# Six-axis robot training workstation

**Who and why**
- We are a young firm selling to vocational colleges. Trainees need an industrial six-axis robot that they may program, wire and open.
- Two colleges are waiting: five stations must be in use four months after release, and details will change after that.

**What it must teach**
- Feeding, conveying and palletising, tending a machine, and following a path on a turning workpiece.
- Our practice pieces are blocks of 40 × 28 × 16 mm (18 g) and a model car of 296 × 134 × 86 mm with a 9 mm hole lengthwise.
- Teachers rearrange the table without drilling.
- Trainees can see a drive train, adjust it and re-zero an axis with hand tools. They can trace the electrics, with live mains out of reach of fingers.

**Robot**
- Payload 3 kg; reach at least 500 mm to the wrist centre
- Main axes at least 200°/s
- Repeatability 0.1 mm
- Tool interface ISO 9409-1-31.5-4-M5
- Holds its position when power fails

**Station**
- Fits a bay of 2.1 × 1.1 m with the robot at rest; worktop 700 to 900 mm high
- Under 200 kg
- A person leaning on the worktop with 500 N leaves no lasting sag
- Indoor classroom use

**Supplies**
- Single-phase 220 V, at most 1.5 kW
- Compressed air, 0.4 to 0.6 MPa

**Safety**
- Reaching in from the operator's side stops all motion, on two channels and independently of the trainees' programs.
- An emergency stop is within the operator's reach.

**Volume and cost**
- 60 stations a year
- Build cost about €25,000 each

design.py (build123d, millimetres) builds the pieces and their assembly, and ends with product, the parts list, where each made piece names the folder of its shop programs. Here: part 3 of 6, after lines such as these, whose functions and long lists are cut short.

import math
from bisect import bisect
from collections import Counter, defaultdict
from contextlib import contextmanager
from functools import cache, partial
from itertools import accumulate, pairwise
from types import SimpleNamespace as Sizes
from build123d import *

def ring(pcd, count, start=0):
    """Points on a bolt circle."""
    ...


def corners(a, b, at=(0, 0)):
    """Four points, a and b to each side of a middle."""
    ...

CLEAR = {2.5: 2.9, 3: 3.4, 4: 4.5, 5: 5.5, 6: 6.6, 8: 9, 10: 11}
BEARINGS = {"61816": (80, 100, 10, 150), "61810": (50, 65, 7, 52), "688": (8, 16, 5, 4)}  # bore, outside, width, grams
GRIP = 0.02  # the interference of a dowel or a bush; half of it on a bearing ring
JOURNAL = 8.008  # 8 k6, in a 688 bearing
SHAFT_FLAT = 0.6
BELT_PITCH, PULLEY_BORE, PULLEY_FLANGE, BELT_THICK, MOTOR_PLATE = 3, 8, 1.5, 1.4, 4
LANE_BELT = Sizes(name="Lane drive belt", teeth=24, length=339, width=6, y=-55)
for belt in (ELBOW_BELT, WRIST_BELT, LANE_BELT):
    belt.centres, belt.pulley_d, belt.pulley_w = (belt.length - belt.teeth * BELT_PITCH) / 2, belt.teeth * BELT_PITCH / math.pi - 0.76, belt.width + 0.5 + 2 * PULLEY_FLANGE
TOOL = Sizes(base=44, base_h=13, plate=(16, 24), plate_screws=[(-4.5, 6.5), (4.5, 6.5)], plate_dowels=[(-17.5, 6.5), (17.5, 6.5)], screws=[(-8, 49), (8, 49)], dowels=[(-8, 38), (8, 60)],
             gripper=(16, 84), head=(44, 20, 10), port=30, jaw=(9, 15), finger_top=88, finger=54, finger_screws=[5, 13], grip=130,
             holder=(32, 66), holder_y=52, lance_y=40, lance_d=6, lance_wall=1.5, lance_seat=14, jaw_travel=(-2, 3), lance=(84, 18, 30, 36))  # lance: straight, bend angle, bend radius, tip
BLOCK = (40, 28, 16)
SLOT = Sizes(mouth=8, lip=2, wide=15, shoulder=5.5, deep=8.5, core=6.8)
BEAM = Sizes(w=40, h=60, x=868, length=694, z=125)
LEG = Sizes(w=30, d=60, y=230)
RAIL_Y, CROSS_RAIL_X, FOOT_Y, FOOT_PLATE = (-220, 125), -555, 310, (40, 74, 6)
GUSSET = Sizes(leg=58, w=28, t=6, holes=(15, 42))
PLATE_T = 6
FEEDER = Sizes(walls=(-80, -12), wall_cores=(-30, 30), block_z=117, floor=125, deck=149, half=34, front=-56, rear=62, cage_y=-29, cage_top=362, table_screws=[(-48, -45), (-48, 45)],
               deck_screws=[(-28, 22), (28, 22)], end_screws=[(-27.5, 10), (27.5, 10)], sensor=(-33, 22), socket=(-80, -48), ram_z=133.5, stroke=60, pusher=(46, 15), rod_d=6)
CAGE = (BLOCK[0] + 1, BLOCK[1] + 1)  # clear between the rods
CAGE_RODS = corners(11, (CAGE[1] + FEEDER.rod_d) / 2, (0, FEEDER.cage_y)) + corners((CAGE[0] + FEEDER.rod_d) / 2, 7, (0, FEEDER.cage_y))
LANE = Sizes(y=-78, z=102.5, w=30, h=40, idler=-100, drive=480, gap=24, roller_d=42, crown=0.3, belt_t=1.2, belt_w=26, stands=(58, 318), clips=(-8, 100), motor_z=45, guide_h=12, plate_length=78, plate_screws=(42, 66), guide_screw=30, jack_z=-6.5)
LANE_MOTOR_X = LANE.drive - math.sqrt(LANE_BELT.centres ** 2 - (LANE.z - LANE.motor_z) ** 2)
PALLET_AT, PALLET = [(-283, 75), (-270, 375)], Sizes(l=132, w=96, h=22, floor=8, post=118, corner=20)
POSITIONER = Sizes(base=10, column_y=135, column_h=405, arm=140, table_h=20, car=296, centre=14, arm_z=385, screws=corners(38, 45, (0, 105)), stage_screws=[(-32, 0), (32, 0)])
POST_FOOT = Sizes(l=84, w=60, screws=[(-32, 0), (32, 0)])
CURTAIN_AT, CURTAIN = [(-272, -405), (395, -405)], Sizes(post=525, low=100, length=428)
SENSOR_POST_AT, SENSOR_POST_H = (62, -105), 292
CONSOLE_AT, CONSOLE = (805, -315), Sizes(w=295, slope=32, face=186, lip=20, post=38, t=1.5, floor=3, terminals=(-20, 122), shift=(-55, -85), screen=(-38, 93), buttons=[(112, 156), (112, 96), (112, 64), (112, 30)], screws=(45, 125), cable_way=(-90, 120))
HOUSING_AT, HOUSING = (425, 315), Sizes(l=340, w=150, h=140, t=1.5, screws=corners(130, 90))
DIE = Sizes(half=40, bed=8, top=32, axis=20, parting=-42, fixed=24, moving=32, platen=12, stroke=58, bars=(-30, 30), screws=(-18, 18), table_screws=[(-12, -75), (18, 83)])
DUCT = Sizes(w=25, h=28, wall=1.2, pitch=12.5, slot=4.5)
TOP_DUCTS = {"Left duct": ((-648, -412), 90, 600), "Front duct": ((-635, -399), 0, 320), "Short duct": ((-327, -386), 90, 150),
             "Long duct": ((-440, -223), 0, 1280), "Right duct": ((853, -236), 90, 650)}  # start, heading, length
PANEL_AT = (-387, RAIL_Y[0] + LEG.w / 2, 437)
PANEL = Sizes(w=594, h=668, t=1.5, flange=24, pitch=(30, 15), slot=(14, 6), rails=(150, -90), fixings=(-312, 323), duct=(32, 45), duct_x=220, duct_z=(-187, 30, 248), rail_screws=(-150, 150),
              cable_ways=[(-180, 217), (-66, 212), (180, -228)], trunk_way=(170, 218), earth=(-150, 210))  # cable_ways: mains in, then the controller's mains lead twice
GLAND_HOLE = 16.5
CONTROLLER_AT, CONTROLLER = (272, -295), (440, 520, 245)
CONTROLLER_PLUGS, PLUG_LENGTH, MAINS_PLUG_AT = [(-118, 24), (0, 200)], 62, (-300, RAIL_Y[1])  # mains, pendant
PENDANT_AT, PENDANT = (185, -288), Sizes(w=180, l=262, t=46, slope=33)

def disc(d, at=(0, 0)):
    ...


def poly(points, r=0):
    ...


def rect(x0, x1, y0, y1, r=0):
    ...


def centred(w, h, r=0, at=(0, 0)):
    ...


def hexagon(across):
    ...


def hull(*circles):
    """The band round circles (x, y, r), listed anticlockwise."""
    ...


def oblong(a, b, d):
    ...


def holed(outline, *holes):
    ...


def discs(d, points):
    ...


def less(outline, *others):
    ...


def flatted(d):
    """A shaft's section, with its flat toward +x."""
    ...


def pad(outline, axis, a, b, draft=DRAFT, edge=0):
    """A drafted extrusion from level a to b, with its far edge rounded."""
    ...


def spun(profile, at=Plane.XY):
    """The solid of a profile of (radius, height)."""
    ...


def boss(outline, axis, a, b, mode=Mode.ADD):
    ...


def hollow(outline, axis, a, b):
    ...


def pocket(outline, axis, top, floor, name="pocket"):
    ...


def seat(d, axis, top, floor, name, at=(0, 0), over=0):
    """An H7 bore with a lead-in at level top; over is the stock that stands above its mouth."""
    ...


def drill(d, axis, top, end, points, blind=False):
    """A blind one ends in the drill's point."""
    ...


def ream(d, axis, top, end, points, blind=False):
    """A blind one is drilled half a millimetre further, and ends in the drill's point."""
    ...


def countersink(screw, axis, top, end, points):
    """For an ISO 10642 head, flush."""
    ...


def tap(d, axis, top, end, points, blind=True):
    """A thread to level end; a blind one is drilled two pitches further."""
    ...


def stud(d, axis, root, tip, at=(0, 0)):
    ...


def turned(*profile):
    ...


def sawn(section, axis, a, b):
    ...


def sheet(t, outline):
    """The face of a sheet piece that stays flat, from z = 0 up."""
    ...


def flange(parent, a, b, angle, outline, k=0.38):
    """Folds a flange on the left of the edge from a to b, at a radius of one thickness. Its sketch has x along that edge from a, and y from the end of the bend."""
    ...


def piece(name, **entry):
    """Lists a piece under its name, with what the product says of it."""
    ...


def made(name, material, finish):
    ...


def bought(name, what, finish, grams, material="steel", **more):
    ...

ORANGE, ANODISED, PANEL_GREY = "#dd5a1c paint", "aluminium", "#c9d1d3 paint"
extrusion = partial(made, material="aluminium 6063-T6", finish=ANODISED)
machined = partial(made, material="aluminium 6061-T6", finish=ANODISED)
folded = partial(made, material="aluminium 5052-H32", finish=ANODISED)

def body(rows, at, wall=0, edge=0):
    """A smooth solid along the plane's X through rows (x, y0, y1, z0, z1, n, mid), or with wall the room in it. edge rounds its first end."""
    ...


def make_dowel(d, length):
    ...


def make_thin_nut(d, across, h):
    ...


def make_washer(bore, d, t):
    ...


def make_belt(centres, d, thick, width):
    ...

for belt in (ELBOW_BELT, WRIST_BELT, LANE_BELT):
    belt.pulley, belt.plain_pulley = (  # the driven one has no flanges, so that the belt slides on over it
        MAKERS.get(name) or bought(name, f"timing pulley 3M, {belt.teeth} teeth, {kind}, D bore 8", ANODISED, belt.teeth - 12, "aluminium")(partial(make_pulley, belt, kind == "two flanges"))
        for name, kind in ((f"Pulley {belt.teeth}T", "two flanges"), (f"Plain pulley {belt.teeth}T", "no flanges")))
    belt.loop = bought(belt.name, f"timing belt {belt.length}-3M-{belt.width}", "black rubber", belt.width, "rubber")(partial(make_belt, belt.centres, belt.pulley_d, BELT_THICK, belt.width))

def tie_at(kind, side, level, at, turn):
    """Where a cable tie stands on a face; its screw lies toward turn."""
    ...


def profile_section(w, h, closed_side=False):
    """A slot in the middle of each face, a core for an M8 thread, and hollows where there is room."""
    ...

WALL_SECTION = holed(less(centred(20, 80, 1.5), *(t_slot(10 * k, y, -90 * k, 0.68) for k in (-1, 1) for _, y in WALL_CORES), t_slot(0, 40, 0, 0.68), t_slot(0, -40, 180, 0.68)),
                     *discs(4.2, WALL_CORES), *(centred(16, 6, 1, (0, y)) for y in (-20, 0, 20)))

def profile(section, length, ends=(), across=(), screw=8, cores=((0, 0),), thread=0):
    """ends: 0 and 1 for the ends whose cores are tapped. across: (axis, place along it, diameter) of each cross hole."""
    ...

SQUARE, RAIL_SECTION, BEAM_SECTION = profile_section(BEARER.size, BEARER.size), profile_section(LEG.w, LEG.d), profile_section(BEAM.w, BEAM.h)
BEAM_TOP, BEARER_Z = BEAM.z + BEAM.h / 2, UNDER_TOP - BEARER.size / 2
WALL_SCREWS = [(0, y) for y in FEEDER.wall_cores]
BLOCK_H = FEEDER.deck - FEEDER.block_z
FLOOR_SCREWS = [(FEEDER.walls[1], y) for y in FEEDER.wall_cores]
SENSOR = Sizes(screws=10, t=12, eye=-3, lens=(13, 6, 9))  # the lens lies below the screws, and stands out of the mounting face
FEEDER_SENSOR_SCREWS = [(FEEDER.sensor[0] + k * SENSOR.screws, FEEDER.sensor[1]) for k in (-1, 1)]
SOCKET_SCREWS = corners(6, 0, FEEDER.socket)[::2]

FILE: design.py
@machined("Slide block")
def make_slide_block():
    """The channel under a magazine."""
    with BuildPart() as block:
        f, floor = FEEDER, FEEDER.floor - FEEDER.block_z
        sawn(rect(-f.half, f.half, 0, BLOCK_H), "y", f.front, f.rear)
        pocket(rect(-BLOCK[0] / 2 - 1, BLOCK[0] / 2 + 1, f.front - 20, f.rear + 20), "z", BLOCK_H, floor, "channel")
        countersink(5, "z", floor, 0, FLOOR_SCREWS)
        tap(4, "z", BLOCK_H, BLOCK_H - 10, f.deck_screws)
        tap(4, "y", f.rear, f.rear - 9, f.end_screws)
        tap(3, "x", -f.half, 7 - f.half, FEEDER_SENSOR_SCREWS)
        pocket(centred(SENSOR.lens[0] + 1, SENSOR.lens[1] + 1, 2.2, (f.sensor[0], f.sensor[1] + SENSOR.eye)), "x", -f.half, -BLOCK[0] / 2 - 0.5, "window for the sensor's lens")
    return block.part


@folded("Cylinder plate")
def make_cylinder_plate():
    with BuildPart() as plate:
        sheet(PLATE_T, holed(rect(-FEEDER.half, FEEDER.half, 0, BLOCK_H, 2), *discs(CLEAR[4], FEEDER.end_screws)))
        tap(16, "z", PLATE_T, 0, [(0, FEEDER.ram_z - FEEDER.block_z)], blind=False)
    return plate.part


@folded("Feeder deck")
def make_feeder_deck():
    """Its window is a little wider than the cage, so that a sinking block meets no ledge."""
    with BuildPart() as plate:
        sheet(PLATE_T, holed(rect(FEEDER.walls[0] - 10, FEEDER.half, FEEDER.front, FEEDER.rear, 2), centred(CAGE[0] + 0.4, CAGE[1] + 0.4, 1, (0, FEEDER.cage_y))))
        countersink(5, "z", PLATE_T, 0, [(FEEDER.walls[0], y) for y in FEEDER.wall_cores])
        countersink(4, "z", PLATE_T, 0, FEEDER.deck_screws)
        drill(CLEAR[3], "z", PLATE_T, 0, SOCKET_SCREWS)
        tap(3, "z", PLATE_T, 0, CAGE_RODS, blind=False)
    return plate.part


ROD_LENGTH = FEEDER.cage_top - FEEDER.deck - PLATE_T


@made("Cage rod", "stainless steel 304", "stainless steel")
def make_cage_rod():
    with BuildPart() as rod:
        sawn(disc(FEEDER.rod_d), "z", 0, ROD_LENGTH)
        tap(3, "z", 0, 8, [(0, 0)])  # for a stud
        tap(3, "z", ROD_LENGTH, ROD_LENGTH - 8, [(0, 0)])
    return rod.part


@folded("Cage frame")
def make_cage_frame():
    with BuildPart() as frame:
        sheet(4, holed(centred(68, 56, 2, (0, FEEDER.cage_y)), centred(*CAGE, 1, (0, FEEDER.cage_y))))
        drill(CLEAR[3], "z", 4, 0, CAGE_RODS)
    return frame.part


CYLINDER = f"air cylinder ISO 6432, bore 16, stroke {FEEDER.stroke}, with magnet"
CYLINDER_LENGTH, CYLINDER_NOSE = 46 + FEEDER.stroke, 17
CYLINDER_PORTS = (9, CYLINDER_LENGTH - 10)
ROD_SHOULDER, ROD_TIP, ROD_SCREWED_IN = 22, 38, 12  # ISO 6432, drawn in: WF 22, and AM 16 more


@bought("Cylinder barrel", CYLINDER, "stainless steel", 70)
def make_cylinder_barrel():
    """z = 0 is its shoulder, and the rod leaves toward -z."""
    with BuildPart() as barrel:
        turned((0, 0), (10, 0), (10, 17), (8.7, 17), (8.7, CYLINDER_LENGTH - 19), (10, CYLINDER_LENGTH - 19), (10, CYLINDER_LENGTH), (0, CYLINDER_LENGTH))
        hollow(rect(-10, 10, 9, 11), "z", 0, CYLINDER_LENGTH)
        stud(16, "z", 0, -CYLINDER_NOSE)
        hollow(disc(6.06), "z", -CYLINDER_NOSE, 20)
        hollow(disc(16), "z", 18, 26 + FEEDER.stroke)
        tap(5, "y", 9, 4.5, [(0, z) for z in CYLINDER_PORTS], blind=False)
    return barrel.part


@bought("Cylinder rod", CYLINDER, "chrome", 25)
def make_cylinder_rod():
    with BuildPart() as rod:
        top = 26 + FEEDER.stroke
        turned((0, -ROD_SHOULDER), (3, -ROD_SHOULDER), (3, top - 8), (7.97, top - 8), (7.97, top), (0, top))
        stud(6, "z", -ROD_SHOULDER, -ROD_TIP)
    return rod.part


@machined("Pusher")
def make_pusher():
    """Along the rod, with y up. It runs 0.3 over the channel's floor, which keeps it from rolling, and 0.7 under the next block; at rest it stands 11 behind the stack."""
    with BuildPart() as pusher:
        (length, h), low = FEEDER.pusher, FEEDER.floor + 0.3 - FEEDER.ram_z
        sawn(rect(-BLOCK[0] / 2, BLOCK[0] / 2, low, low + h), "z", -length, 0)
        tap(6, "z", 0, -ROD_SCREWED_IN - 2, [(0, 0)])
    return pusher.part


@bought("Photoelectric sensor", "photoelectric sensor 24 V 20 mA, background suppression set to 20 mm, PNP", "black plastic", 12, "PBT")
def make_photoelectric_sensor():
    """Its twin lens stands in a window of its mount."""
    with BuildPart() as sensor:
        add(pad(rect(-16, 16, -11, 7, 2), "z", 0, SENSOR.t, edge=1))
        boss(centred(*SENSOR.lens[:2], 2, (0, SENSOR.eye)), "z", -SENSOR.lens[2], 0)
        drill(CLEAR[3], "z", SENSOR.t, 0, [(k * SENSOR.screws, 0) for k in (-1, 1)])
    return sensor.part


@bought("Sensor socket", "socket block for one sensor, 3 poles, 24 V 2 A, keyed, with its plug and lamp", "black plastic", 10, "PBT")
def make_sensor_socket():
    """It hangs under the deck."""
    with BuildPart() as socket:
        add(pad(centred(26, 14, 3, FEEDER.socket), "z", 0, -14, edge=1.5))
        tap(3, "z", 0, -8, SOCKET_SCREWS)
    return socket.part


LANE_LENGTH = LANE.drive - LANE.idler - 2 * LANE.gap


@extrusion("Lane bed")
def make_lane_bed():
    return profile(profile_section(LANE.w, LANE.h), LANE_LENGTH)


@folded("Lane end plate")
def make_lane_end_plate():
    """z = 0 is its outer face. It is alike above and below, and so serves at all four corners."""
    with BuildPart() as plate:
        half, end, (_, outside, width, _) = LANE.h / 2, LANE.plate_length - 2, BEARINGS["688"]
        sheet(PLATE_T, holed(hull((end, 2 - half, 2), (end, half - 2, 2), (6, half - 2, 2), (-1, 0, 13), (6, 2 - half, 2)), disc(outside - 2.5), *discs(CLEAR[5], [(x, 0) for x in LANE.plate_screws])))
        seat(outside, "z", PLATE_T, PLATE_T - width - 0.1, "bearing seat")  # 688, whose outer ring slides in
        for k in (-1, 1):
            tap(3, "y", k * half, k * (half - 11), [(LANE.guide_screw, PLATE_T / 2)])
    return plate.part


CLIP_HALF = 10


@folded("Guide clip")
def make_guide_clip():
    """Carries a guide; next to the idler it also takes the jack screw that tensions and tracks the belt."""
    with BuildPart() as clip:
        sheet(PLATE_T, holed(rect(-CLIP_HALF, CLIP_HALF, -10, LANE.h / 2, 2), disc(CLEAR[5])))
        tap(3, "y", LANE.h / 2, LANE.h / 2 - 11, [(0, PLATE_T / 2)])
        drill(CLEAR[3], "x", CLIP_HALF, 0, [(LANE.jack_z, PLATE_T / 2)], blind=True)
        tap(3, "x", -CLIP_HALF, 0, [(LANE.jack_z, PLATE_T / 2)], blind=False)
    return clip.part


def roller(journal):
    """Crowned, so that the belt keeps to its middle, where z = 0 lies; the journal toward +z is as long as given."""
    r, half, seat_r = LANE.roller_d / 2, LANE.w / 2, JOURNAL / 2
    barrel = [(seat_r, half), (5, half), (5, half - 1), (r - LANE.crown - 0.5, half - 1), (r - LANE.crown, half - 1.5), (r, 7)]
    end = [(seat_r, half + PLATE_T), (3.99, half + PLATE_T + 0.5), (3.99, journal - 0.5)] if journal > half + PLATE_T else [(seat_r, journal - 0.5)]
    turned((0, -half - PLATE_T), (3.5, -half - PLATE_T), (seat_r, 0.5 - half - PLATE_T), *((a, -z) for a, z in barrel), *barrel[::-1], *end, (3.5, journal), (0, journal))


@machined("Idler roller")
def make_idler_roller():
    with BuildPart() as wheel:
        roller(LANE.w / 2 + PLATE_T)
    return wheel.part


@machined("Drive roller")
def make_drive_roller():
    with BuildPart() as wheel:
        end = LANE_BELT.y + LANE_BELT.pulley_w - LANE.y
        roller(end)
        pocket(rect(PULLEY_BORE / 2 - SHAFT_FLAT, 20, -15, 15), "z", end, LANE_BELT.y - LANE.y, "flat for the pulley")
    return wheel.part


CONVEYOR_BELT = bought("Conveyor belt", f"endless flat belt {LANE.belt_w} x {LANE.belt_t}, polyurethane", "black rubber", 45, "rubber")(partial(make_belt, LANE.drive - LANE.idler, LANE.roller_d, LANE.belt_t, LANE.belt_w))
# The guides aren't screwed to the idler's plates, which slide along the bed to tension the belt.
GUIDE_SCREWS, LANE_STOP = (*LANE.clips, LANE.drive - LANE.guide_screw), Sizes(t=10, h=14, eye=2)


def guide(start, screws):
    with BuildPart() as bar:
        sawn(rect(-PLATE_T / 2, PLATE_T / 2, 0, LANE.guide_h), "x", start, GUIDE_SCREWS[2] + LANE_STOP.t / 2)
        drill(CLEAR[3], "z", LANE.guide_h, 0, [(x, 0) for x in screws])
    return bar.part


@machined("Front guide")
def make_front_guide():
    return guide(LANE.idler + 8, GUIDE_SCREWS)


@machined("Rear guide")
def make_rear_guide():
    return guide(FEEDER.half + 4, GUIDE_SCREWS[1:])


GUIDE_Y = (LANE.w + PLATE_T) / 2
STOP_SCREWS, STOP_SENSOR = [(0, -GUIDE_Y), (0, GUIDE_Y)], [(k * SENSOR.screws, LANE_STOP.eye - SENSOR.eye) for k in (-1, 1)]


@machined("Lane stop")
def make_lane_stop():
    with BuildPart() as stop:
        half = LANE_STOP.t / 2
        sawn(rect(-half, half, 0, LANE_STOP.h), "y", -GUIDE_Y - 6, GUIDE_Y + 6)
        drill(CLEAR[3], "z", LANE_STOP.h, 0, STOP_SCREWS)
        tap(3, "x", half, -half, STOP_SENSOR, blind=False)
        pocket(centred(30, SENSOR.lens[0] + 1), "z", 0, LANE_STOP.eye + SENSOR.lens[1] / 2 + 0.5, "notch for the sensor's lens")
    return stop.part


STAND_T, STAND_SCREW = 4, -34


def angle_stand(w, h, holes):
    """Its upright's outer face is two thicknesses along y; holes are given by their heights."""
    with BuildPart() as stand:
        foot = sheet(STAND_T, holed(rect(-w / 2, w / 2, STAND_SCREW - 11, 0), disc(CLEAR[5], (0, STAND_SCREW))))
        flange(foot, (-w / 2, 0), (w / 2, 0), 90, holed(rect(0, w, 0, h - 2 * STAND_T), *(disc(d, (w / 2 + x, z - 2 * STAND_T)) for x, z, d in holes)))
    return stand.part


@made("Lane stand", "mild steel S235", "zinc steel")
def make_lane_stand():
    return angle_stand(30, LANE.z + 15, [(0, LANE.z, CLEAR[5])])


@made("Sensor plate", "mild steel S235", PANEL_GREY)
def make_sensor_plate():
    return angle_stand(50, 178, [])


LANE_MOTOR_SCREWS, LANE_MOTOR_HANGS = ring(34, 4, 45), [(x, LANE.z - LANE.motor_z) for x in (-12, 12)]
GEAR_MOTOR = "DC gear motor 24 V 15 W, 120 rpm, 0.8 N m, with encoder"


@folded("Lane motor plate")
def make_lane_motor_plate():
    with BuildPart() as plate:
        sheet(4, holed(rect(-24, 24, -24, LANE.z - LANE.motor_z + 12, 4), disc(12.5), *discs(CLEAR[3], LANE_MOTOR_SCREWS), *discs(CLEAR[5], LANE_MOTOR_HANGS)))
    return plate.part


GUARD_SCREW = (-33, LANE.z - LANE.motor_z)


@made("Belt guard", "PA12", "light grey plastic")
def make_belt_guard():
    """From the motor's axis on the bed's rear face, over both pulleys; two keys in the slot keep it from turning"""
    with BuildPart() as guard:
        (x, y), far = GUARD_SCREW, (LANE_MOTOR_X - LANE.drive, LANE.z - LANE.motor_z)
        boss([oblong((0, 0), far, 34), rect(x - 8, x + 8, 20, y)], "z", 9.5, 21.5)
        boss(centred(16, 16, at=GUARD_SCREW), "z", 0, 21.5)
        boss([centred(2.5, SLOT.mouth - 0.5, at=(x + side * 6.75, y)) for side in (-1, 1)], "z", -1.5, 0)
        hollow(oblong((0, 0), far, 30), "z", 9.5, 19.5)
        hollow(disc(CLEAR[5], GUARD_SCREW), "z", 0, 14)
        hollow(disc(10, GUARD_SCREW), "z", 14, 21.5)
    return guard.part


@bought("Gear motor case", GEAR_MOTOR, "#8b9b94 paint", 380)
def make_gear_motor_case():
    with BuildPart() as case:
        turned((4.03, 3), (6, 3), (6, 0), (24, 0), (24, -24), (25, -24), (25, -66), (22, -69), (11, -69), (11, -78), (0, -78), (0, -20), (4.03, -20))
        tap(3, "z", 0, -8, LANE_MOTOR_SCREWS)
    return case.part


@bought("Gear motor shaft", GEAR_MOTOR, "steel", 15)
def make_gear_motor_shaft():
    with BuildPart() as shaft:
        boss(disc(PULLEY_BORE), "z", -19.9, 6)
        boss(flatted(PULLEY_BORE), "z", 6, 18)
    return shaft.part


PALLET_SCREWS = [(-30, 0), (30, 0)]


@folded("Pallet foot")
def make_pallet_foot():
    with BuildPart() as plate:
        sheet(PLATE_T, holed(centred(80, 90, 3), *discs(CLEAR[5], PALLET_SCREWS)))
        countersink(5, "z", 0, PLATE_T, WALL_SCREWS)
    return plate.part


@extrusion("Pallet post")
def make_pallet_post():
    return profile(WALL_SECTION, PALLET.post, (0, 1), screw=5, cores=WALL_SCREWS)


@machined("Pallet")
def make_pallet():
    with BuildPart() as pallet:
        p = PALLET
        sawn(rect(-p.w / 2, p.w / 2, 0, p.h), "x", -p.l / 2, p.l / 2)
        nest = centred(3 * BLOCK[0] + 2, 3 * BLOCK[1] + 2, 3.2).fuse(centred(p.l - 2 * p.corner, p.w + 40), centred(p.l + 40, p.w - 2 * p.corner)).clean().faces()[0]
        pocket(nest, "z", p.h, p.floor, "nest")
        countersink(5, "z", p.floor, 0, WALL_SCREWS)
    return pallet.part


def make_block():
    with BuildPart() as block:
        boss(centred(*BLOCK[:2], 3), "z", 0, BLOCK[2])
        chamfer(block.faces().sort_by(Axis.Z)[0].edges(), 2)  # leads it from the cage into the deck's window
    return block.part


BLOCKS = {colour: bought(f"{colour} block", f"practice block 40 x 28 x 16, {colour.lower()}", f"{shade} plastic", 18, "ABS", prop=True)(make_block) for colour, shade in (("Red", "#d2301e"), ("Yellow", "#ecc81e"), ("Blue", "#1668b0"))}


# ================================================================ Positioner, posts and fixtures
COLUMN_FACE = POSITIONER.column_y - BEAM.h / 2
TOP_BLOCK_SCREWS, TOP_BLOCK_H = [(0, -17), (0, 17)], 14


@folded("Positioner base")
def make_positioner_base():
    with BuildPart() as plate:
        p = POSITIONER
        sheet(p.base, rect(-52, 52, -40, 180, 4))
        drill(CLEAR[6], "z", p.base, 0, p.screws)
        countersink(8, "z", 0, p.base, [(0, p.column_y)])
        tap(6, "z", p.base, 0, [(0, COLUMN_FACE - GUSSET.holes[0])], blind=False)
        tap(4, "z", p.base, 0, p.stage_screws, blind=False)
    return plate.part


@extrusion("Column")
def make_column():
    return profile(BEAM_SECTION, POSITIONER.column_h, (0, 1), [("y", POSITIONER.arm_z - POSITIONER.base, CLEAR[8])], thread=16)


@extrusion("Top arm")
def make_top_arm():
    return profile(BEAM_SECTION, POSITIONER.arm, (0,))


ROTARY_STAGE = "rotary stage 50 with worm gear and 24 V 1 A stepper motor, 2 N m, with home switch"


@bought("Stage housing", ROTARY_STAGE, ANODISED, 260, "aluminium")
def make_stage_housing():
    with BuildPart() as stage:
        boss(centred(78, 58, 5), "z", 0, 13)
        boss(rect(39, 75, 4, 29, 2), "z", 0, 18)
        hollow(disc(30.06), "z", 2, 13)
        drill(CLEAR[4], "z", 13, 0, POSITIONER.stage_screws)
    return stage.part


@bought("Stage table", ROTARY_STAGE, "steel", 90)
def make_stage_table():
    with BuildPart() as table:
        h = POSITIONER.table_h
        turned((0, 2.05), (15, 2.05), (15, 13.05), (25, 13.05), (25, h - 1), (24, h), (0, h))
        tap(8, "z", h, h - 11, [(0, 0)])
    return table.part


@piece("Tie rod", bought="ROD M8x312")
def make_tie_rod():
    with BuildPart() as rod:
        boss(disc(8), "z", -312, 0)
    return rod.part


@made("Top centre", "steel C45", "steel")
def make_top_centre():
    """Screws on the tie rod, clamps the car, and runs in the top bearing."""
    with BuildPart() as centre:
        h = POSITIONER.centre
        turned((0, 0), (14.5, 0), (15, 0.5), (15, h - 0.5), (14.5, h), (5, h), (5, h + 1), (JOURNAL / 2, h + 1), (JOURNAL / 2, h + 6.5), (3.5, h + 7), (0, h + 7))
        tap(8, "z", 0, 8.5, [(0, 0)])
    return centre.part


@machined("Top bearing block")
def make_top_bearing_block():
    with BuildPart() as block:
        turned((8.5, 0), (24.5, 0), (25, 0.5), (25, TOP_BLOCK_H), (6.5, TOP_BLOCK_H), (6.5, 5), (8 - GRIP / 4, 5), (8 - GRIP / 4, 0.5))
        countersink(5, "z", 0, TOP_BLOCK_H, TOP_BLOCK_SCREWS)
    return block.part


# The workpiece: x runs from tail to nose, and z from the road to the roof.
CAR = "model car 1:14"
CAR_ROWS = [(0, -42, 42, 18, 52, 3, 32), (14, -57, 57, 11, 60, 3.5, 32), (55, -66, 66, 8, 63, 4, 32), (150, -65, 65, 8, 59, 4, 32), (232, -66, 66, 8, 57, 3.6, 32), (275, -57, 57, 9, 50, 3, 30), (POSITIONER.car, -34, 34, 14, 42, 2.6, 28)]
CABIN_ROWS = [(22, -34, 34, 40, 58, 3, 48), (62, -51, 51, 34, 79, 3.2, 48), (110, -55, 55, 34, 86, 3.2, 48), (158, -55, 55, 34, 83, 3.2, 48), (212, -42, 42, 40, 56, 2.6, 48)]
CAR_WHEELS, CAR_SPINDLE, CAR_SILL, CAR_ROOF = corners(88, 0, (146, 0))[::2], 32, 52, 75


@cache
def cabin():
    return body(CABIN_ROWS, Plane.XY)


@bought("Car body", CAR, "#7c1420 paint", 330, "ABS", prop=True)
def make_car_body():
    with BuildPart() as car:
        add(body(CAR_ROWS, Plane.XY))
        hollow(hull((44, -24, 24), (188, -30, 26), (188, 30, 26), (44, 24, 24)), "z", CAR_SILL, 100)
        for side in (1, -1):
            hollow(discs(52, [(x, 23) for x, _ in CAR_WHEELS]), "y", side * 48, side * 80)
        hollow(disc(CLEAR[8], (0, CAR_SPINDLE)), "x", -1, POSITIONER.car + 1)
    return car.part


@bought("Car glazing", CAR, "#3a4046 plastic", 40, "PS", prop=True)
def make_car_glazing():
    with BuildPart() as glass:
        add(cabin())
        boss(hull((44, -24, 23.9), (188, -30, 25.9), (188, 30, 25.9), (44, 24, 23.9)), "z", CAR_SILL, CAR_ROOF, Mode.INTERSECT)
    return glass.part


@bought("Car roof", CAR, "#7c1420 paint", 20, "ABS", prop=True)
def make_car_roof():
    with BuildPart() as roof:
        add(cabin())
        hollow(centred(600, 200), "z", 0, CAR_ROOF)
    return roof.part


@bought("Car wheel", CAR, "#8d9294 plastic", 14, "ABS", prop=True)
def make_car_wheel():
    with BuildPart() as wheel:
        turned((0, 0), (22, 0), (23, 2), (23, 16), (21, 19), (17, 19), (16, 17), (0, 19))
        hollow(discs(7, ring(20, 5)), "z", 15, 20)
    return wheel.part


CAMERA_Y, CAMERA_SCREWS, SIDE_T = 80, [(-14, 0), (4, 0)], 2
ARM_SCREWS, COLUMN_SCREWS = [(y, 0) for y in (-20, *(CAMERA_Y - x for x, _ in CAMERA_SCREWS))], [(POSITIONER.column_y, z) for z in (-17, 17)]


@folded("Arm side plate")
def make_arm_side_plate():
    """Ties the positioner's top arm to its column; x runs toward the column."""
    with BuildPart() as plate:
        sheet(SIDE_T, holed(rect(COLUMN_FACE - POSITIONER.arm, COLUMN_FACE + BEAM.h, -BEAM.h / 2, BEAM.h / 2, 2), *discs(CLEAR[5], ARM_SCREWS + COLUMN_SCREWS)))
    return plate.part


@bought("Camera", "machine vision camera 24 V 3 W, with lens and bracket", "black paint", 140, "aluminium")
def make_camera():
    with BuildPart() as camera:
        boss(rect(-24, 14, -70, 10, 3), "z", 0, 3)
        boss(rect(-20, 9, 3, 32, 2), "y", -70, -28)
        boss(disc(26, (-5.5, 17.5)), "y", -94, -70)
        drill(CLEAR[5], "z", 3, 0, CAMERA_SCREWS)
    return camera.part


TOWER, LENS_H, TOWER_STEM = "signal tower 35, red, amber and green, 24 V 3 W", 46, 44


@bought("Tower stem", TOWER, "light grey plastic", 70, "PC")
def make_tower_stem():
    with BuildPart() as stem:
        turned((0, 0), (20, 0), (20, 24), (17, 30), (17.5, TOWER_STEM), (0, TOWER_STEM))
        stud(8, "z", 0, -14)
    return stem.part


def make_lens(h):
    with BuildPart() as lens:
        turned((0, 0), (17, 0), (17.5, 1), (17.5, h - 1), (16.5, h), (0, h))
    return lens.part


LENSES = [bought(f"{colour} lens", TOWER, f"{shade} plastic", 20, "PC")(partial(make_lens, LENS_H)) for colour, shade in (("Green", "#1d7a5c"), ("Amber", "#d9772a"), ("Red", "#c22a34"))]
TOWER_CAP = bought("Tower cap", TOWER, "light grey plastic", 6, "PC")(partial(make_lens, 7))


@folded("Post foot")
def make_post_foot():
    with BuildPart() as plate:
        sheet(PLATE_T, holed(centred(POST_FOOT.l, POST_FOOT.w, 3), *discs(CLEAR[5], POST_FOOT.screws)))
        countersink(8, "z", 0, PLATE_T, [(0, 0)])
    return plate.part


@extrusion("Curtain post")
def make_curtain_post():
    return profile(SQUARE, CURTAIN.post, (0,))


@extrusion("Sensor post")
def make_sensor_post():
    return profile(BEAM_SECTION, SENSOR_POST_H, (0,))


POST_SCREWS = [(0, z) for z in (50, 18, SENSOR_POST_H - 24)]  # the first also holds the proximity switch


@folded("Post side plate")
def make_post_side_plate():
    with BuildPart() as plate:
        sheet(SIDE_T, holed(rect(-BEAM.h / 2, BEAM.h / 2, 7, SENSOR_POST_H, 2), *discs(CLEAR[5], POST_SCREWS)))
    return plate.part


@extrusion("Console post")
def make_console_post():
    return profile(SQUARE, CONSOLE.post, (0, 1), thread=15)


LIGHT_CURTAIN, CURTAIN_BAR, CURTAIN_SCREWS = "safety light curtain 24 V 5 W, 400 high, two channels", 28, [(0, -204), (0, 204)]


@bought("Curtain bar", LIGHT_CURTAIN, PANEL_GREY, 380, "aluminium")
def make_curtain_bar():
    with BuildPart() as bar:
        boss(centred(CURTAIN_BAR, CURTAIN_BAR, 3), "z", -CURTAIN.length / 2, CURTAIN.length / 2)
        hollow(centred(11, CURTAIN.length - 30), "x", CURTAIN_BAR / 2 - 2, CURTAIN_BAR / 2)
        drill(CLEAR[5], "y", -CURTAIN_BAR / 2, CURTAIN_BAR / 2, CURTAIN_SCREWS)
    return bar.part


@bought("Curtain window", LIGHT_CURTAIN, "#16303f plastic", 10, "acrylic")
def make_curtain_window():
    with BuildPart() as window:
        boss(centred(11, CURTAIN.length - 30), "x", CURTAIN_BAR / 2 - 2, CURTAIN_BAR / 2 - 0.2)
    return window.part


@bought("Proximity switch", "inductive proximity switch 24 V 10 mA, M12, with bracket", "nickel", 40, "brass")
def make_proximity_switch():
    """The arm brings the steel lance up to it, to check the tool point after a bump or a change of tool."""
    with BuildPart() as switch:
        boss(holed(rect(-10, 10, -10, 30, 3), disc(CLEAR[5])), "z", 0, 3)
        boss(disc(12, (0, 19)), "z", 3, 44)
        boss(hexagon(17).moved(Pos(0, 19)), "z", 3, 8)
    return switch.part


HOUSING_SWITCH, SWITCH_SCREWS = (-45, 42), [(0, -21), (0, 21)]


@made("Die unit housing", "stainless steel 304", "stainless steel")
def make_die_unit_housing():
    with BuildPart() as housing:
        s = HOUSING
        x, z = HOUSING_SWITCH
        edge, high = s.w / 2 - 2 * s.t, s.h - 3 * s.t
        top = sheet(s.t, holed(centred(s.l, 2 * edge), centred(120, 70, 8, (-18, -12))))
        for side, windows in ((1, []), (-1, [centred(22, 30, 1, (s.l / 2 - x, s.h - s.t - z))])):
            wall = flange(top, (-side * s.l / 2, side * edge), (side * s.l / 2, side * edge), -90, holed(rect(0, s.l, 0, high), *windows))
            flange(wall, (0, high), (s.l, high), 90, holed(rect(0, s.l, 0, 26), *discs(CLEAR[5], [(s.l / 2 + a, b - s.w / 2 - s.t) for a, b in s.screws if b > 0])))
        drill(CLEAR[3], "y", -s.w / 2, s.t - s.w / 2, [(x, z - s.h + up) for _, up in SWITCH_SCREWS])
    return housing.part


@bought("Rocker switch", "rocker switch 24 V 6 A, screw flange", "black plastic", 18, "PA6")
def make_rocker_switch():
    with BuildPart() as switch:
        boss(holed(centred(32, 52, 3), *discs(CLEAR[3], SWITCH_SCREWS)), "z", 0, 3)
        boss(poly([(-13, 3), (13, 3), (13, 9), (0, 5.5), (-13, 5.5)]), "x", -9, 9)
        boss(centred(21, 29, 1), "z", -18, 0)
    return switch.part


# Under the housing two dies close round a block, as those of a casting machine do; y runs from the fixed die to the cylinder
DIE_FRONT, DIE_BARS = DIE.parting - DIE.fixed, [(x, DIE.axis) for x in DIE.bars]
DIE_NOSE = DIE.parting + DIE.stroke + DIE.moving + ROD_TIP - ROD_SCREWED_IN
DIE_SCREWS = [[(x, y) for x in DIE.screws] for y in (DIE_FRONT + 5, DIE_NOSE - DIE.platen / 2)]
DIE_CAVITY, BUSH = centred(BLOCK[0] + 1, BLOCK[1] + 1, 3.2, (0, DIE.parting)), (8, 12, 20)


@machined("Die bed")
def make_die_bed():
    with BuildPart() as bed:
        sawn(rect(-DIE.half, DIE.half, 0, DIE.bed), "y", DIE_FRONT - 18, DIE_NOSE + 18)
        drill(CLEAR[5], "z", 0, DIE.bed, DIE.table_screws)
        countersink(4, "z", 0, DIE.bed, sum(DIE_SCREWS, []))
    return bed.part


@machined("Fixed die")
def make_fixed_die():
    """Its half of the cavity is open above, for the suction cup."""
    with BuildPart() as die:
        sawn(rect(DIE_FRONT, DIE.parting, DIE.bed, DIE.top), "x", -DIE.half, DIE.half)
        pocket(DIE_CAVITY, "z", DIE.top, DIE.bed - 0.5, "cavity")
        ream(BUSH[0] - GRIP, "y", DIE.parting, DIE_FRONT, DIE_BARS)
        tap(4, "z", DIE.bed, DIE.bed + 10, DIE_SCREWS[0])
    return die.part


@machined("Moving die")
def make_moving_die():
    """Drawn closed; it clears the bed by 0.5."""
    with BuildPart() as die:
        back = DIE.parting + DIE.moving
        sawn(rect(DIE.parting, back, DIE.bed + 0.5, DIE.top + 0.5), "x", -DIE.half, DIE.half)
        pocket(DIE_CAVITY, "z", DIE.top + 0.5, DIE.bed, "cavity")
        ream(BUSH[1] - GRIP, "y", back, DIE.parting, DIE_BARS)
        tap(6, "y", back, back - ROD_SCREWED_IN - 2, [(0, DIE.axis)])
    return die.part


@machined("Die platen")
def make_die_platen():
    with BuildPart() as platen:
        sawn(rect(DIE_NOSE - DIE.platen, DIE_NOSE, DIE.bed, DIE.top), "x", -DIE.half, DIE.half)
        ream(BUSH[0], "y", DIE_NOSE, DIE_NOSE - DIE.platen, DIE_BARS)
        tap(16, "y", DIE_NOSE, DIE_NOSE - DIE.platen, [(0, DIE.axis)], blind=False)
        tap(4, "z", DIE.bed, DIE.bed + 10, DIE_SCREWS[1])
    return platen.part


TIE_BAR = bought("Tie bar", f"hardened precision shaft 8 h6 x {DIE_NOSE - DIE_FRONT}", "chrome", 55)(partial(make_dowel, BUSH[0], DIE_NOSE - DIE_FRONT))
DIE_BUSH = bought("Die bush", "sintered bronze bush {} x {} x {}".format(*BUSH), "bronze", 9, "sintered bronze")(partial(make_washer, BUSH[0] + 0.06, *BUSH[1:]))


@bought("Reed switch", "reed switch 24 V 50 mA, with snap clip for a 16 mm cylinder", "black plastic", 8, "PBT")
def make_reed_switch():
    with BuildPart() as switch:
        boss(disc(19.8), "z", -3, 3)
        boss(rect(-15, -9, -3, 3, 1), "z", -10, 10)
        hollow([disc(17.4), rect(0, 12, -8.3, 8.3)], "z", -3, 3)
    return switch.part


TOOL_REST = Sizes(l=70, w=78, h=130, t=2, fork=3, prongs=62, table_screw=(-11, 10), top_screws=corners(25, 22))


@made("Rest wall", "stainless steel 304", "stainless steel")
def make_rest_wall():
    """A channel, with its web at -x."""
    with BuildPart() as wall:
        s = TOOL_REST
        edge, high = 2 * s.t - s.w / 2, s.h - 4 * s.t
        foot = sheet(s.t, holed(rect(edge, -1, -s.l / 2, s.l / 2), *(disc(CLEAR[5], (s.table_screw[0], k * s.table_screw[1])) for k in (-1, 1))))
        web = flange(foot, (edge, -s.l / 2), (edge, s.l / 2), 90, rect(0, s.l, 0, high))
        flange(web, (0, high), (s.l, high), 90, rect(0, s.l, 0, 16))
        drill(CLEAR[4], "z", s.h, s.h - s.t, s.top_screws[:2])
    return wall.part


@made("Rest fork", "stainless steel 304", "stainless steel")
def make_rest_fork():
    """The gripper's head passes between the prongs and its shoulders lie on them, with the lance outside."""
    with BuildPart() as fork:
        s, slot = TOOL_REST, TOOL.head[1] / 2 + 0.3
        root, tip, prong = -s.l / 2, -s.l / 2 - s.prongs, TOOL.lance_y - TOOL.lance_d / 2 - 4
        right = [(slot, root - 7), (slot, tip + 6), (slot + 3, tip), (prong, tip), (prong, root - 6), (s.w / 2, root), (s.w / 2, s.l / 2)]
        outline = poly(right + [(-x, y) for x, y in right[::-1]])
        plate = sheet(s.fork, holed(outline.fillet_2d(2, [v for v in outline.vertices() if v.Y < 0]), *discs(CLEAR[4], s.top_screws)))
        flange(plate, (-s.w / 2, s.l / 2), (s.w / 2, s.l / 2), -35, rect(0, s.w, 0, 30))
    return fork.part


TRACING, TRACING_SCREWS = Sizes(l=180, w=100, h=30, t=2, foot=20), corners(75, 60)

@made("Tracing plate", "aluminium 5052-H32", "white paint")
def make_tracing_plate():
    with BuildPart() as plate:
        s = TRACING
        edge, high = s.w / 2 - 2 * s.t, s.h - 4 * s.t
        top = sheet(s.t, holed(centred(s.l, 2 * edge), disc(50, (-52, 0)), poly([(-18, -25), (32, -25), (7, 25)], 3), centred(28, 50, 6, (60, 0))))
        for side in (1, -1):
            wall = flange(top, (-side * s.l / 2, side * edge), (side * s.l / 2, side * edge), -90, rect(0, s.l, 0, high))
            flange(wall, (0, high), (s.l, high), 90, holed(rect(0, s.l, 0, s.foot), *discs(CLEAR[5], [(s.l / 2 + a, b - s.w / 2 - s.t) for a, b in TRACING_SCREWS if b > 0])))
    return plate.part


# ================================================================ Touch panel
CONSOLE_HALF = CONSOLE.w / 2 - 2 * CONSOLE.t
CONSOLE_FACE = Pos(0, 0, CONSOLE.lip) * Rot(CONSOLE.slope, 0, 0)
CONSOLE_SCREWS, SCREEN_STUDS = [(y, 14) for y in CONSOLE.screws], corners(92, 55, CONSOLE.screen)


@made("Console", "steel DC01", PANEL_GREY)
def make_console():
    with BuildPart() as console:
        c, a = CONSOLE, math.radians(CONSOLE.slope)
        face = sheet(c.t, holed(rect(-CONSOLE_HALF, CONSOLE_HALF, 0, c.face), centred(168, 128, 2, c.screen), *discs(22.3, c.buttons), *discs(CLEAR[4], SCREEN_STUDS)))
        deep = (c.lip + c.face * math.sin(a)) * math.cos(a) - c.t
        side = [(0, 0), (c.face, 0), (c.face - deep * math.tan(a), deep), (0, c.lip / math.cos(a) - c.t)]
        flange(face, (-CONSOLE_HALF, 0), (-CONSOLE_HALF, c.face), -90, poly(side))
        flange(face, (CONSOLE_HALF, c.face), (CONSOLE_HALF, 0), -90, poly([(c.face - u, v) for u, v in side[::-1]]))
        flange(face, (CONSOLE_HALF, 0), (-CONSOLE_HALF, 0), c.slope - 90, rect(0, 2 * CONSOLE_HALF, 0, c.lip - 5))
        spots = [tuple((CONSOLE_FACE.inverse() * Pos(0, y, z)).position)[1:] for y, z in CONSOLE_SCREWS]
        for k in (-1, 1):
            drill(CLEAR[3], "x", k * c.w / 2, k * (c.w / 2 - c.t), spots)
    return console.part


CONSOLE_POST = (-CONSOLE.shift[0], -CONSOLE.shift[1])
CONSOLE_FIXINGS = [(CONSOLE_POST[0], CONSOLE_POST[1] + x) for x, _ in POST_FOOT.screws]
CONSOLE_TERMINALS = Pos(*CONSOLE.terminals) * Rot(0, 0, 90)


@made("Console floor", "mild steel S235", PANEL_GREY)
def make_console_floor():
    with BuildPart() as floor:
        c, t, a = CONSOLE, CONSOLE.floor, math.radians(CONSOLE.slope)
        half, rear = c.w / 2 - c.t - 2 * t, c.face * math.cos(a) - 2 * t - 1
        face = sheet(t, holed(rect(-half, half, 16, rear), *discs(CLEAR[5], CONSOLE_FIXINGS), *(CONSOLE_TERMINALS * d for d in discs(CLEAR[5], TABLE_TERMINAL_SCREWS)), disc(GLAND_HOLE, c.cable_way)))
        flange(face, (-half, 16), (-half, rear), 90, rect(0, rear - 16, 0, 18))
        flange(face, (half, rear), (half, 16), 90, rect(0, rear - 16, 0, 18))
        flange(face, (-half, rear), (half, rear), 90, rect(0, 2 * half, 0, c.lip + c.face * math.sin(a) - 12))
        for k in (-1, 1):
            tap(3, "x", k * (half + 2 * t), k * (half + t), CONSOLE_SCREWS, blind=False)
    return floor.part


def gland(thread, across, bore):
    with BuildPart() as clamp:
        r = thread / 2
        boss(hexagon(across), "z", 0, 4)
        turned((0, 4), (r, 4), (r, 7), (r + 2, 7), (r + 2, 18), (r - 1, 22), (0, 22))
        stud(thread, "z", 0, -8)
        hollow(disc(bore + 0.2), "z", -8, 22)
    return clamp.part


@bought("Cable gland", "cable gland M16 x 1.5, clamps 5 to 10 mm", "black plastic", 8, "PA6")
def make_cable_gland():
    return gland(16, 19, 10)


@bought("Trunk gland", "cable gland M20 x 1.5, clamps 7 to 13 mm", "black plastic", 12, "PA6")
def make_trunk_gland():
    return gland(20, 24, 13)


TOUCH_PANEL, SCREEN = "touch panel 7 inch, 24 V 6 W, Ethernet", (164, 110)


@bought("Touch panel", TOUCH_PANEL, "#aeb6b8 plastic", 560, "ABS")
def make_touch_panel():
    with BuildPart() as panel:
        add(pad(centred(202, 150, 6), "z", 0, 7, 8, edge=2))
        hollow(centred(*(side + 3 for side in SCREEN), 3), "z", 4, 7)
        boss(centred(166, 126, 3), "z", -26, 0)
        for at in corners(92, 55):
            stud(4, "z", 0, -8, at)
    return panel.part


@bought("Touch screen", TOUCH_PANEL, "#d9dee2 plastic", 60, "glass")
def make_touch_screen():
    with BuildPart() as screen:
        boss(centred(*SCREEN, 2), "z", 4, 6)
    return screen.part


def make_button(*head):
    """For a 22 mm hole."""
    with BuildPart() as button:
        turned((0, 0), (14, 0), (14, 4), *head)
        stud(22, "z", 0, -10)
        boss(disc(19), "z", -27, -10)
    return button.part


BUTTON_NUT = bought("Button nut", "ring nut M22 x 1 for push buttons", "black plastic", 2, "PA6")(partial(make_thin_nut, 22, 26, 5))
MUSHROOM, PUSH = [(9, 5), (9, 14), (20, 15), (20, 21), (14, 26), (0, 27)], [(12.5, 8), (10.5, 8), (10, 10), (0, 10.5)]
BUTTONS = [bought(name, what, finish, 35, "PA6")(partial(make_button, *head)) for name, what, finish, head in (
    ("Emergency stop", "emergency stop button 22, two break contacts, 24 V 3 A", "#d8403c plastic", MUSHROOM), ("Start button", "push button 22, make contact, 24 V 3 A", "#1d8a68 plastic", PUSH),
    ("Stop button", "push button 22, break contact, 24 V 3 A", "#c8606e plastic", PUSH), ("Mode switch", "selector switch 22, 24 V 3 A", "black plastic", [(12.5, 9), (7, 10), (6, 20), (0, 20)]))]


# ================================================================ Electrics and air
def duct_slots(length):
    count = int(length / DUCT.pitch)
    return [(length - (count - 1) * DUCT.pitch) / 2 + k * DUCT.pitch for k in range(count)]


def make_duct(length, w, h, window):
    """Slotted trunking with its lid, along x; at a window, the fingers of its +y side are broken out."""
    with BuildPart() as duct:
        t = DUCT.wall
        boss(holed(rect(0, length, 0, h), *(centred(DUCT.slot, h - 16, at=(x, h / 2 - 1)) for x in duct_slots(length))), "y", -w / 2, w / 2)
        hollow(rect(t - w / 2, w / 2 - t, t, h - t), "x", 0, length)
        if window:
            hollow(rect(*window, 4, h - 9), "y", 0, w / 2)
    return duct.part


def duct(name, length, w, h, finish, window=None):
    return bought(name, f"slotted trunking {w} x {h}, self-adhesive, {length} long", finish, round(length * (w + h) * 0.003), "PVC")(partial(make_duct, length, w, h, window))


DUCTS = {name: duct(name, length, DUCT.w, DUCT.h, "#bfd0dc plastic") for name, (_, _, length) in TOP_DUCTS.items()}
UPRIGHT_DUCT_LENGTH, CROSS_DUCT_LENGTH = PANEL.duct_z[2] - PANEL.duct_z[0] + PANEL.duct[0], 2 * PANEL.duct_x - PANEL.duct[0]
UPRIGHT_DUCTS = [duct(f"{side} upright duct", UPRIGHT_DUCT_LENGTH, *PANEL.duct, "#a3a8ac plastic", window) for side, window in (("Left", None), ("Right", (83.5, 133.5)))]
CROSS_DUCT = duct("Cross duct", CROSS_DUCT_LENGTH, *PANEL.duct, "#a3a8ac plastic")
PANEL_SCREWS = [[(x, y) for x in (-240, 240)] for y in PANEL.fixings]
PANEL_TIE = tie_at("Panel", "z", 0, (225, -215), 270)  # grips the controller's two signal leads


@made("Panel", "steel DC01", "#a9a596 paint")
def make_panel():
    with BuildPart() as panel:
        p = PANEL
        half, low, high, tab = p.w / 2 - 2 * p.t, p.fixings[0] + 33, p.fixings[1] - 18, p.w / 2 - 14
        bores = [(CLEAR[4], p.earth), (CLEAR[3], PANEL_TIE.screw), (20.5, p.trunk_way), *((GLAND_HOLE, at) for at in p.cable_ways), *((CLEAR[4], (x, y)) for x in p.rail_screws for y in p.rails)]
        slots = [oblong((x - (p.slot[0] - p.slot[1]) / 2, y), (x + (p.slot[0] - p.slot[1]) / 2, y), p.slot[1])
                 for row in range(-17, 20) for k in range(-9, 10 - row % 2) for x, y in [((k + row % 2 / 2) * p.pitch[0], row * p.pitch[1])] if all(math.dist((x, y), at) > d / 2 + 12 for d, at in bores)]
        right = [(tab, -p.h / 2), (tab, low), (half, low), (half, high), (tab, high), (tab, p.h / 2)]
        notch = centred(LEG.w + 2, 2 * (BEAM_TOP + 1 - PANEL_AT[2] + p.h / 2), 2, (CROSS_RAIL_X - PANEL_AT[0], -p.h / 2))  # for the cross rail
        face = sheet(p.t, holed(less(poly(right + [(-x, y) for x, y in right[::-1]]), notch), *slots, *discs(CLEAR[5], sum(PANEL_SCREWS, [])), *(disc(d, at) for d, at in bores)))
        flange(face, (-half, low), (-half, high), -90, rect(0, high - low, 0, p.flange))
        flange(face, (half, high), (half, low), -90, rect(0, high - low, 0, p.flange))
    return panel.part


@bought("Mounting rail", "mounting rail EN 60715, 35 x 7.5, 400 long", "zinc steel", 130)
def make_mounting_rail():
    with BuildPart() as rail:
        half = [(13.5, 0), (13.5, 6.5), (17.5, 6.5), (17.5, 7.5), (12.5, 7.5), (12.5, 1)]
        boss(poly(half + [(-y, z) for y, z in half[::-1]]), "x", -200, 200)
        drill(CLEAR[4], "z", 1, 0, [(x, 0) for x in PANEL.rail_screws])
    return rail.part


def rail_device(w, side):
    """A case w wide with this half side view, and the clip that grips the 35 mm rail."""
    boss(poly(side + [(-y, z) for y, z in side[::-1]]), "x", 0, w)
    clip = [(19, 3), (16.9, 6), (16.9, 6.5), (17.5, 6.5), (17.5, 7.5)]
    hollow(poly(clip + [(-y, z) for y, z in clip[::-1]]), "x", 0, w)


def make_breaker(poles):
    with BuildPart() as breaker:
        rail_device(18 * poles, [(41, 4), (41, 52), (22.5, 54), (22.5, 72)])
        boss(poly([(-10, 72), (4, 72), (-8, 83), (-13, 81)]), "x", 2, 18 * poles - 2)
        hollow(discs(7, [(9 + 18 * k, y) for k in range(poles) for y in (-32, 32)]), "z", 46, 60)
    return breaker.part


LEAKAGE_BREAKER = bought("Earth leakage breaker", "earth leakage breaker 230 V 30 mA with overcurrent trip C10, two poles", "#d5d3c4 plastic", 330, "PA6")(partial(make_breaker, 4))
BREAKER = bought("Circuit breaker", "circuit breaker 230 V C10, two poles", "#d5d3c4 plastic", 210, "PA6")(partial(make_breaker, 2))


SUPPLY_COVER = Sizes(t=2, play=0.2, w=24.5, half=50, low=26, face=60, screws=[(19.5, -30), (19.5, 30)])  # it ends short of the vents


@bought("Power supply", "power supply 230 V to 24 V 6.5 A 150 W, with rail clip and threads for its terminal cover", "#a5a294 paint", 620, "aluminium")
def make_power_supply():
    with BuildPart() as supply:
        rail_device(150, [(50, 4), (50, 60)])
        hollow(rect(0, 14, -44, 44), "z", 28, 60)
        hollow([centred(5, 5, at=(28 + 9 * i, 9 * j)) for i in range(13) for j in range(-4, 5)], "z", 56, 60)
        tap(3, "z", SUPPLY_COVER.face, SUPPLY_COVER.face - 5, SUPPLY_COVER.screws)
    return supply.part


@bought("Supply cover", "clear terminal cover for the power supply, polycarbonate", "#dfe8ea plastic", 14, "PC")
def make_supply_cover():
    """Closes the terminals' recess in front and at its open side."""
    with BuildPart() as lid:
        c = SUPPLY_COVER
        inner, outer, high = -c.play, -c.play - c.t, c.face + c.t
        boss(poly([(outer, c.low), (inner, c.low), (inner, c.face), (c.w, c.face), (c.w, high), (outer, high)]), "y", -c.half, c.half)
        drill(CLEAR[3], "z", high, c.face, c.screws)
    return lid.part


@bought("PLC", "PLC 24 V 12 W, 24 inputs, 16 outputs, Ethernet", "#34383b plastic", 450, "ABS")
def make_plc():
    with BuildPart() as plc:
        rail_device(125, [(50, 4), (50, 62), (36, 64), (34, 81)])
        hollow(rect(4, 121, -12, -11), "z", 80, 81)
        hollow(discs(3.5, [(10 + 5 * k, y) for k in range(22) for y in (-43, 43)]), "z", 58, 66)
    return plc.part


@bought("PLC module", "PLC output module 24 V 4 W, 16 outputs", "#34383b plastic", 180, "ABS")
def make_plc_module():
    with BuildPart() as module:
        rail_device(46, [(50, 4), (50, 62), (36, 64), (34, 81)])
        hollow(discs(3.5, [(8 + 5 * k, y) for k in range(7) for y in (-43, 43)]), "z", 58, 66)
    return module.part


@bought("Relay", "relay 24 V 1 W, four forcibly guided contacts 6 A, with socket", "#b3ab9a plastic", 85, "PC")
def make_relay():
    with BuildPart() as relay:
        rail_device(29, [(39, 4), (39, 24), (28, 24), (28, 32), (17, 32), (17, 72)])
        hollow(discs(5, [(5 + 6.3 * k, y) for k in range(4) for y in (-34, 34)]), "z", 20, 25)
    return relay.part


@bought("Safety relay", "safety relay 24 V 3 W, PL e, two-channel inputs for emergency stop and light curtain, monitored reset and feedback loop", "#c9b25a plastic", 160, "PA6")
def make_safety_relay():
    with BuildPart() as relay:
        rail_device(22.5, [(45, 4), (45, 40), (36, 40), (36, 58), (24, 58), (24, 72)])
        hollow(discs(3.5, [(3.75 + 5 * k, y) for k in range(4) for y in (-40.5, -30, 30, 40.5)]), "z", 36, 60)
    return relay.part


@bought("Fuse module", "electronic fuse 24 V, four channels, set to 1, 2, 2 and 4 A", "#a5a294 plastic", 120, "PA6")
def make_fuse_module():
    with BuildPart() as fuses:
        rail_device(32, [(45, 4), (45, 36), (30, 36), (30, 52)])
        hollow(discs(4, [(4 + 8 * k, y) for k in range(4) for y in (-38, 38)]), "z", 30, 37)
    return fuses.part


@bought("Mains terminals", "terminal block, live, neutral and three earths, 500 V 24 A, with end plates and cover", "#d5d3c4 plastic", 60, "PA6")
def make_mains_terminals():
    with BuildPart() as block:
        rail_device(30, [(24, 4), (24, 36), (16, 44)])
    return block.part


@bought("Terminal block", "terminal block, 48 ways on three decks, 24 V 10 A", "#6f8196 plastic", 190, "PA6")
def make_terminal_block():
    with BuildPart() as block:
        rail_device(56, [(28, 4), (28, 52)])
        hollow([centred(2.5, 4, at=(1.75 + 3.5 * k, y)) for k in range(16) for y in (-16, 0, 16)], "z", 48, 53)
    return block.part


ROBOT_CONTROLLER = "robot controller 230 V 1 kVA, six servo drives, safety board, 16 inputs and outputs"
FRONT_SCREWS, HOOD_SCREWS, MAIN_SWITCH_AT = corners(68, 110, (-140, 122.5)), corners(44, 28, (162, 205)), (-105, 202)


@bought("Controller case", ROBOT_CONTROLLER, "#9c9e9d paint", 25500)
def make_controller_case():
    with BuildPart() as case:
        w, deep, h = CONTROLLER
        boss(rect(-w / 2, w / 2, 0, h, 4), "y", 0, deep)
        hollow(rect(3 - w / 2, w / 2 - 3, 3, h - 3), "y", 0, 14)
        hollow([centred(5, 120, 2, (250 + 12 * k, h / 2)) for k in range(18)], "x", w / 2 - 3, w / 2)  # vents
        for x, z in ((-20, 120), (-20, 70), (70, 170), (70, 110), (150, 90)):
            boss(centred(56, 18, 2, (x, z)), "y", -4, 14)
        add(pad(centred(96, 24, 4, (162, 140)), "y", 14, -44, edge=2))
        for side in (1, -1):  # the lid's seam and screws
            hollow(rect(0, deep, h - 21, h - 20), "x", side * w / 2, side * (w / 2 - 1))
            boss(discs(7, [(y, h - 10) for y in (40, deep / 2, deep - 40)]), "x", side * w / 2, side * (w / 2 + 2))
        tap(4, "y", 14, 24, FRONT_SCREWS + HOOD_SCREWS)
        tap(22, "y", 14, 24, CONTROLLER_PLUGS[1:])
    return case.part


@bought("Controller front", "switch panel of the robot controller", "#26282a paint", 1200)
def make_controller_front():
    with BuildPart() as front:
        w, _, h = CONTROLLER
        boss(rect(3 - w / 2, -62, 3, h - 3), "y", 8, 14)
        boss([centred(54, 54, 4, (-165, 130)), *discs(34, [(-105, 140), (-105, 70)]), centred(40, 50, 3, (-175, 50))], "y", -8, 8)
        drill(CLEAR[4], "y", 8, 14, FRONT_SCREWS)
        for d, at in ((16, CONTROLLER_PLUGS[0]), (22, MAIN_SWITCH_AT)):
            tap(d, "y", 8, 14, [at], blind=False)
    return front.part


@bought("Main switch", "main switch 230 V 16 A, two poles", "#d8382a plastic", 120, "PA6")
def make_main_switch():
    with BuildPart() as switch:
        boss(disc(52, MAIN_SWITCH_AT), "y", -6, 8)
        boss(centred(46, 12, 3, MAIN_SWITCH_AT), "y", -26, -6)
        stud(22, "y", 8, 13.5, MAIN_SWITCH_AT)
    return switch.part


@bought("Motor plug", "heavy-duty connector, 46 poles, 500 V 16 A, keyed, with its hood", "#8f9192 paint", 680, "aluminium")
def make_motor_plug():
    with BuildPart() as plug:
        boss(holed(centred(104, 66, 5, (162, 205)), *discs(CLEAR[4], HOOD_SCREWS)), "y", 8, 14)
        add(pad(centred(94, 46, 6, (162, 205)), "y", 8, -86, 2, edge=6))
        boss(disc(30, (-52, 205)), "x", 84, 120)
    return plug.part


def controller_plug(thread):
    with BuildPart() as plug:
        r = thread / 2
        turned((0, 0), (r + 4, 0), (r + 4, 22), (r + 7, 22), (r + 7, PLUG_LENGTH - 14), (8, PLUG_LENGTH - 6), (7, PLUG_LENGTH), (0, PLUG_LENGTH))
        stud(thread, "z", 0, -5.5)
    return plug.part


@bought("Controller plug", "round mains connector M16, 2 poles and earth, 250 V 10 A, keyed, with its plug", "light grey plastic", 60, "PA6")
def make_controller_plug():
    return controller_plug(16)


@bought("Pendant plug", "round signal connector M22, 19 poles, 30 V 2 A, keyed, with its plug", "#c9bfc0 plastic", 80, "PA6")
def make_pendant_plug():
    """Larger than the mains plug and with other pins, so that neither enters the other's socket."""
    return controller_plug(22)


@bought("Mains plug", "mains plug 250 V 10 A, with earth and cord grip", "black plastic", 45, "PVC")
def make_mains_plug():
    with BuildPart() as plug:
        boss(poly([(0, -14), (0, 14), (-30, 14), (-56, 6), (-56, -6), (-30, -14)], 2), "z", 0, 34)
        boss([centred(1.5, 6.3, at=(y, 17 + z)) for y, z in ring(16, 3, 90)], "x", 0, 18)
    return plug.part


TEACH_PENDANT = "teach pendant 24 V 8 W, 6.5 inch touch screen, joystick, emergency stop and enabling switch"
PENDANT_FACE = Pos(0, 18, 2) * Rot(PENDANT.slope, 0, 0)
PENDANT_SIDE = Plane(PENDANT_FACE * Pos(-1 - PENDANT.w / 2, PENDANT.l - 50, 20) * Rot(0, -90, 0))


@bought("Pendant shell", TEACH_PENDANT, "#45494b plastic", 850, "ABS")
def make_pendant_shell():
    with BuildPart() as shell:
        p, face = PENDANT, Plane(PENDANT_FACE)
        outline = hull((p.w / 2 - 42, 30, 30), (p.w / 2 - 45, p.l - 45, 45), (45 - p.w / 2, p.l - 45, 45), (42 - p.w / 2, 30, 30))
        add([pad(outline, face, 18, p.t, 6, edge=12), pad(outline, face, 18, 0, 6, edge=10)])
        boss(poly([(30, 0), (190, 0), (200, 30), (172, 116), (30, 22)], 4), "x", -34, 34)  # the hand grip that it lies on
        boss(disc(24), PENDANT_SIDE, -12, 0)
        hollow(centred(112, 140, 4, (0, 100)), face, p.t - 3, p.t + 1)
        add(spun([(0, -1), (24, -1), (21, 7), (8, 10), (7, 22), (13, 26), (12, 33), (0, 35)], Plane(PENDANT_FACE * Pos(0, 222, p.t))))
        boss(discs(12, [(x, y) for x in (-56, -38, 38, 56) for y in (190, 210)]), face, p.t - 1, p.t + 1.5)
    return shell.part
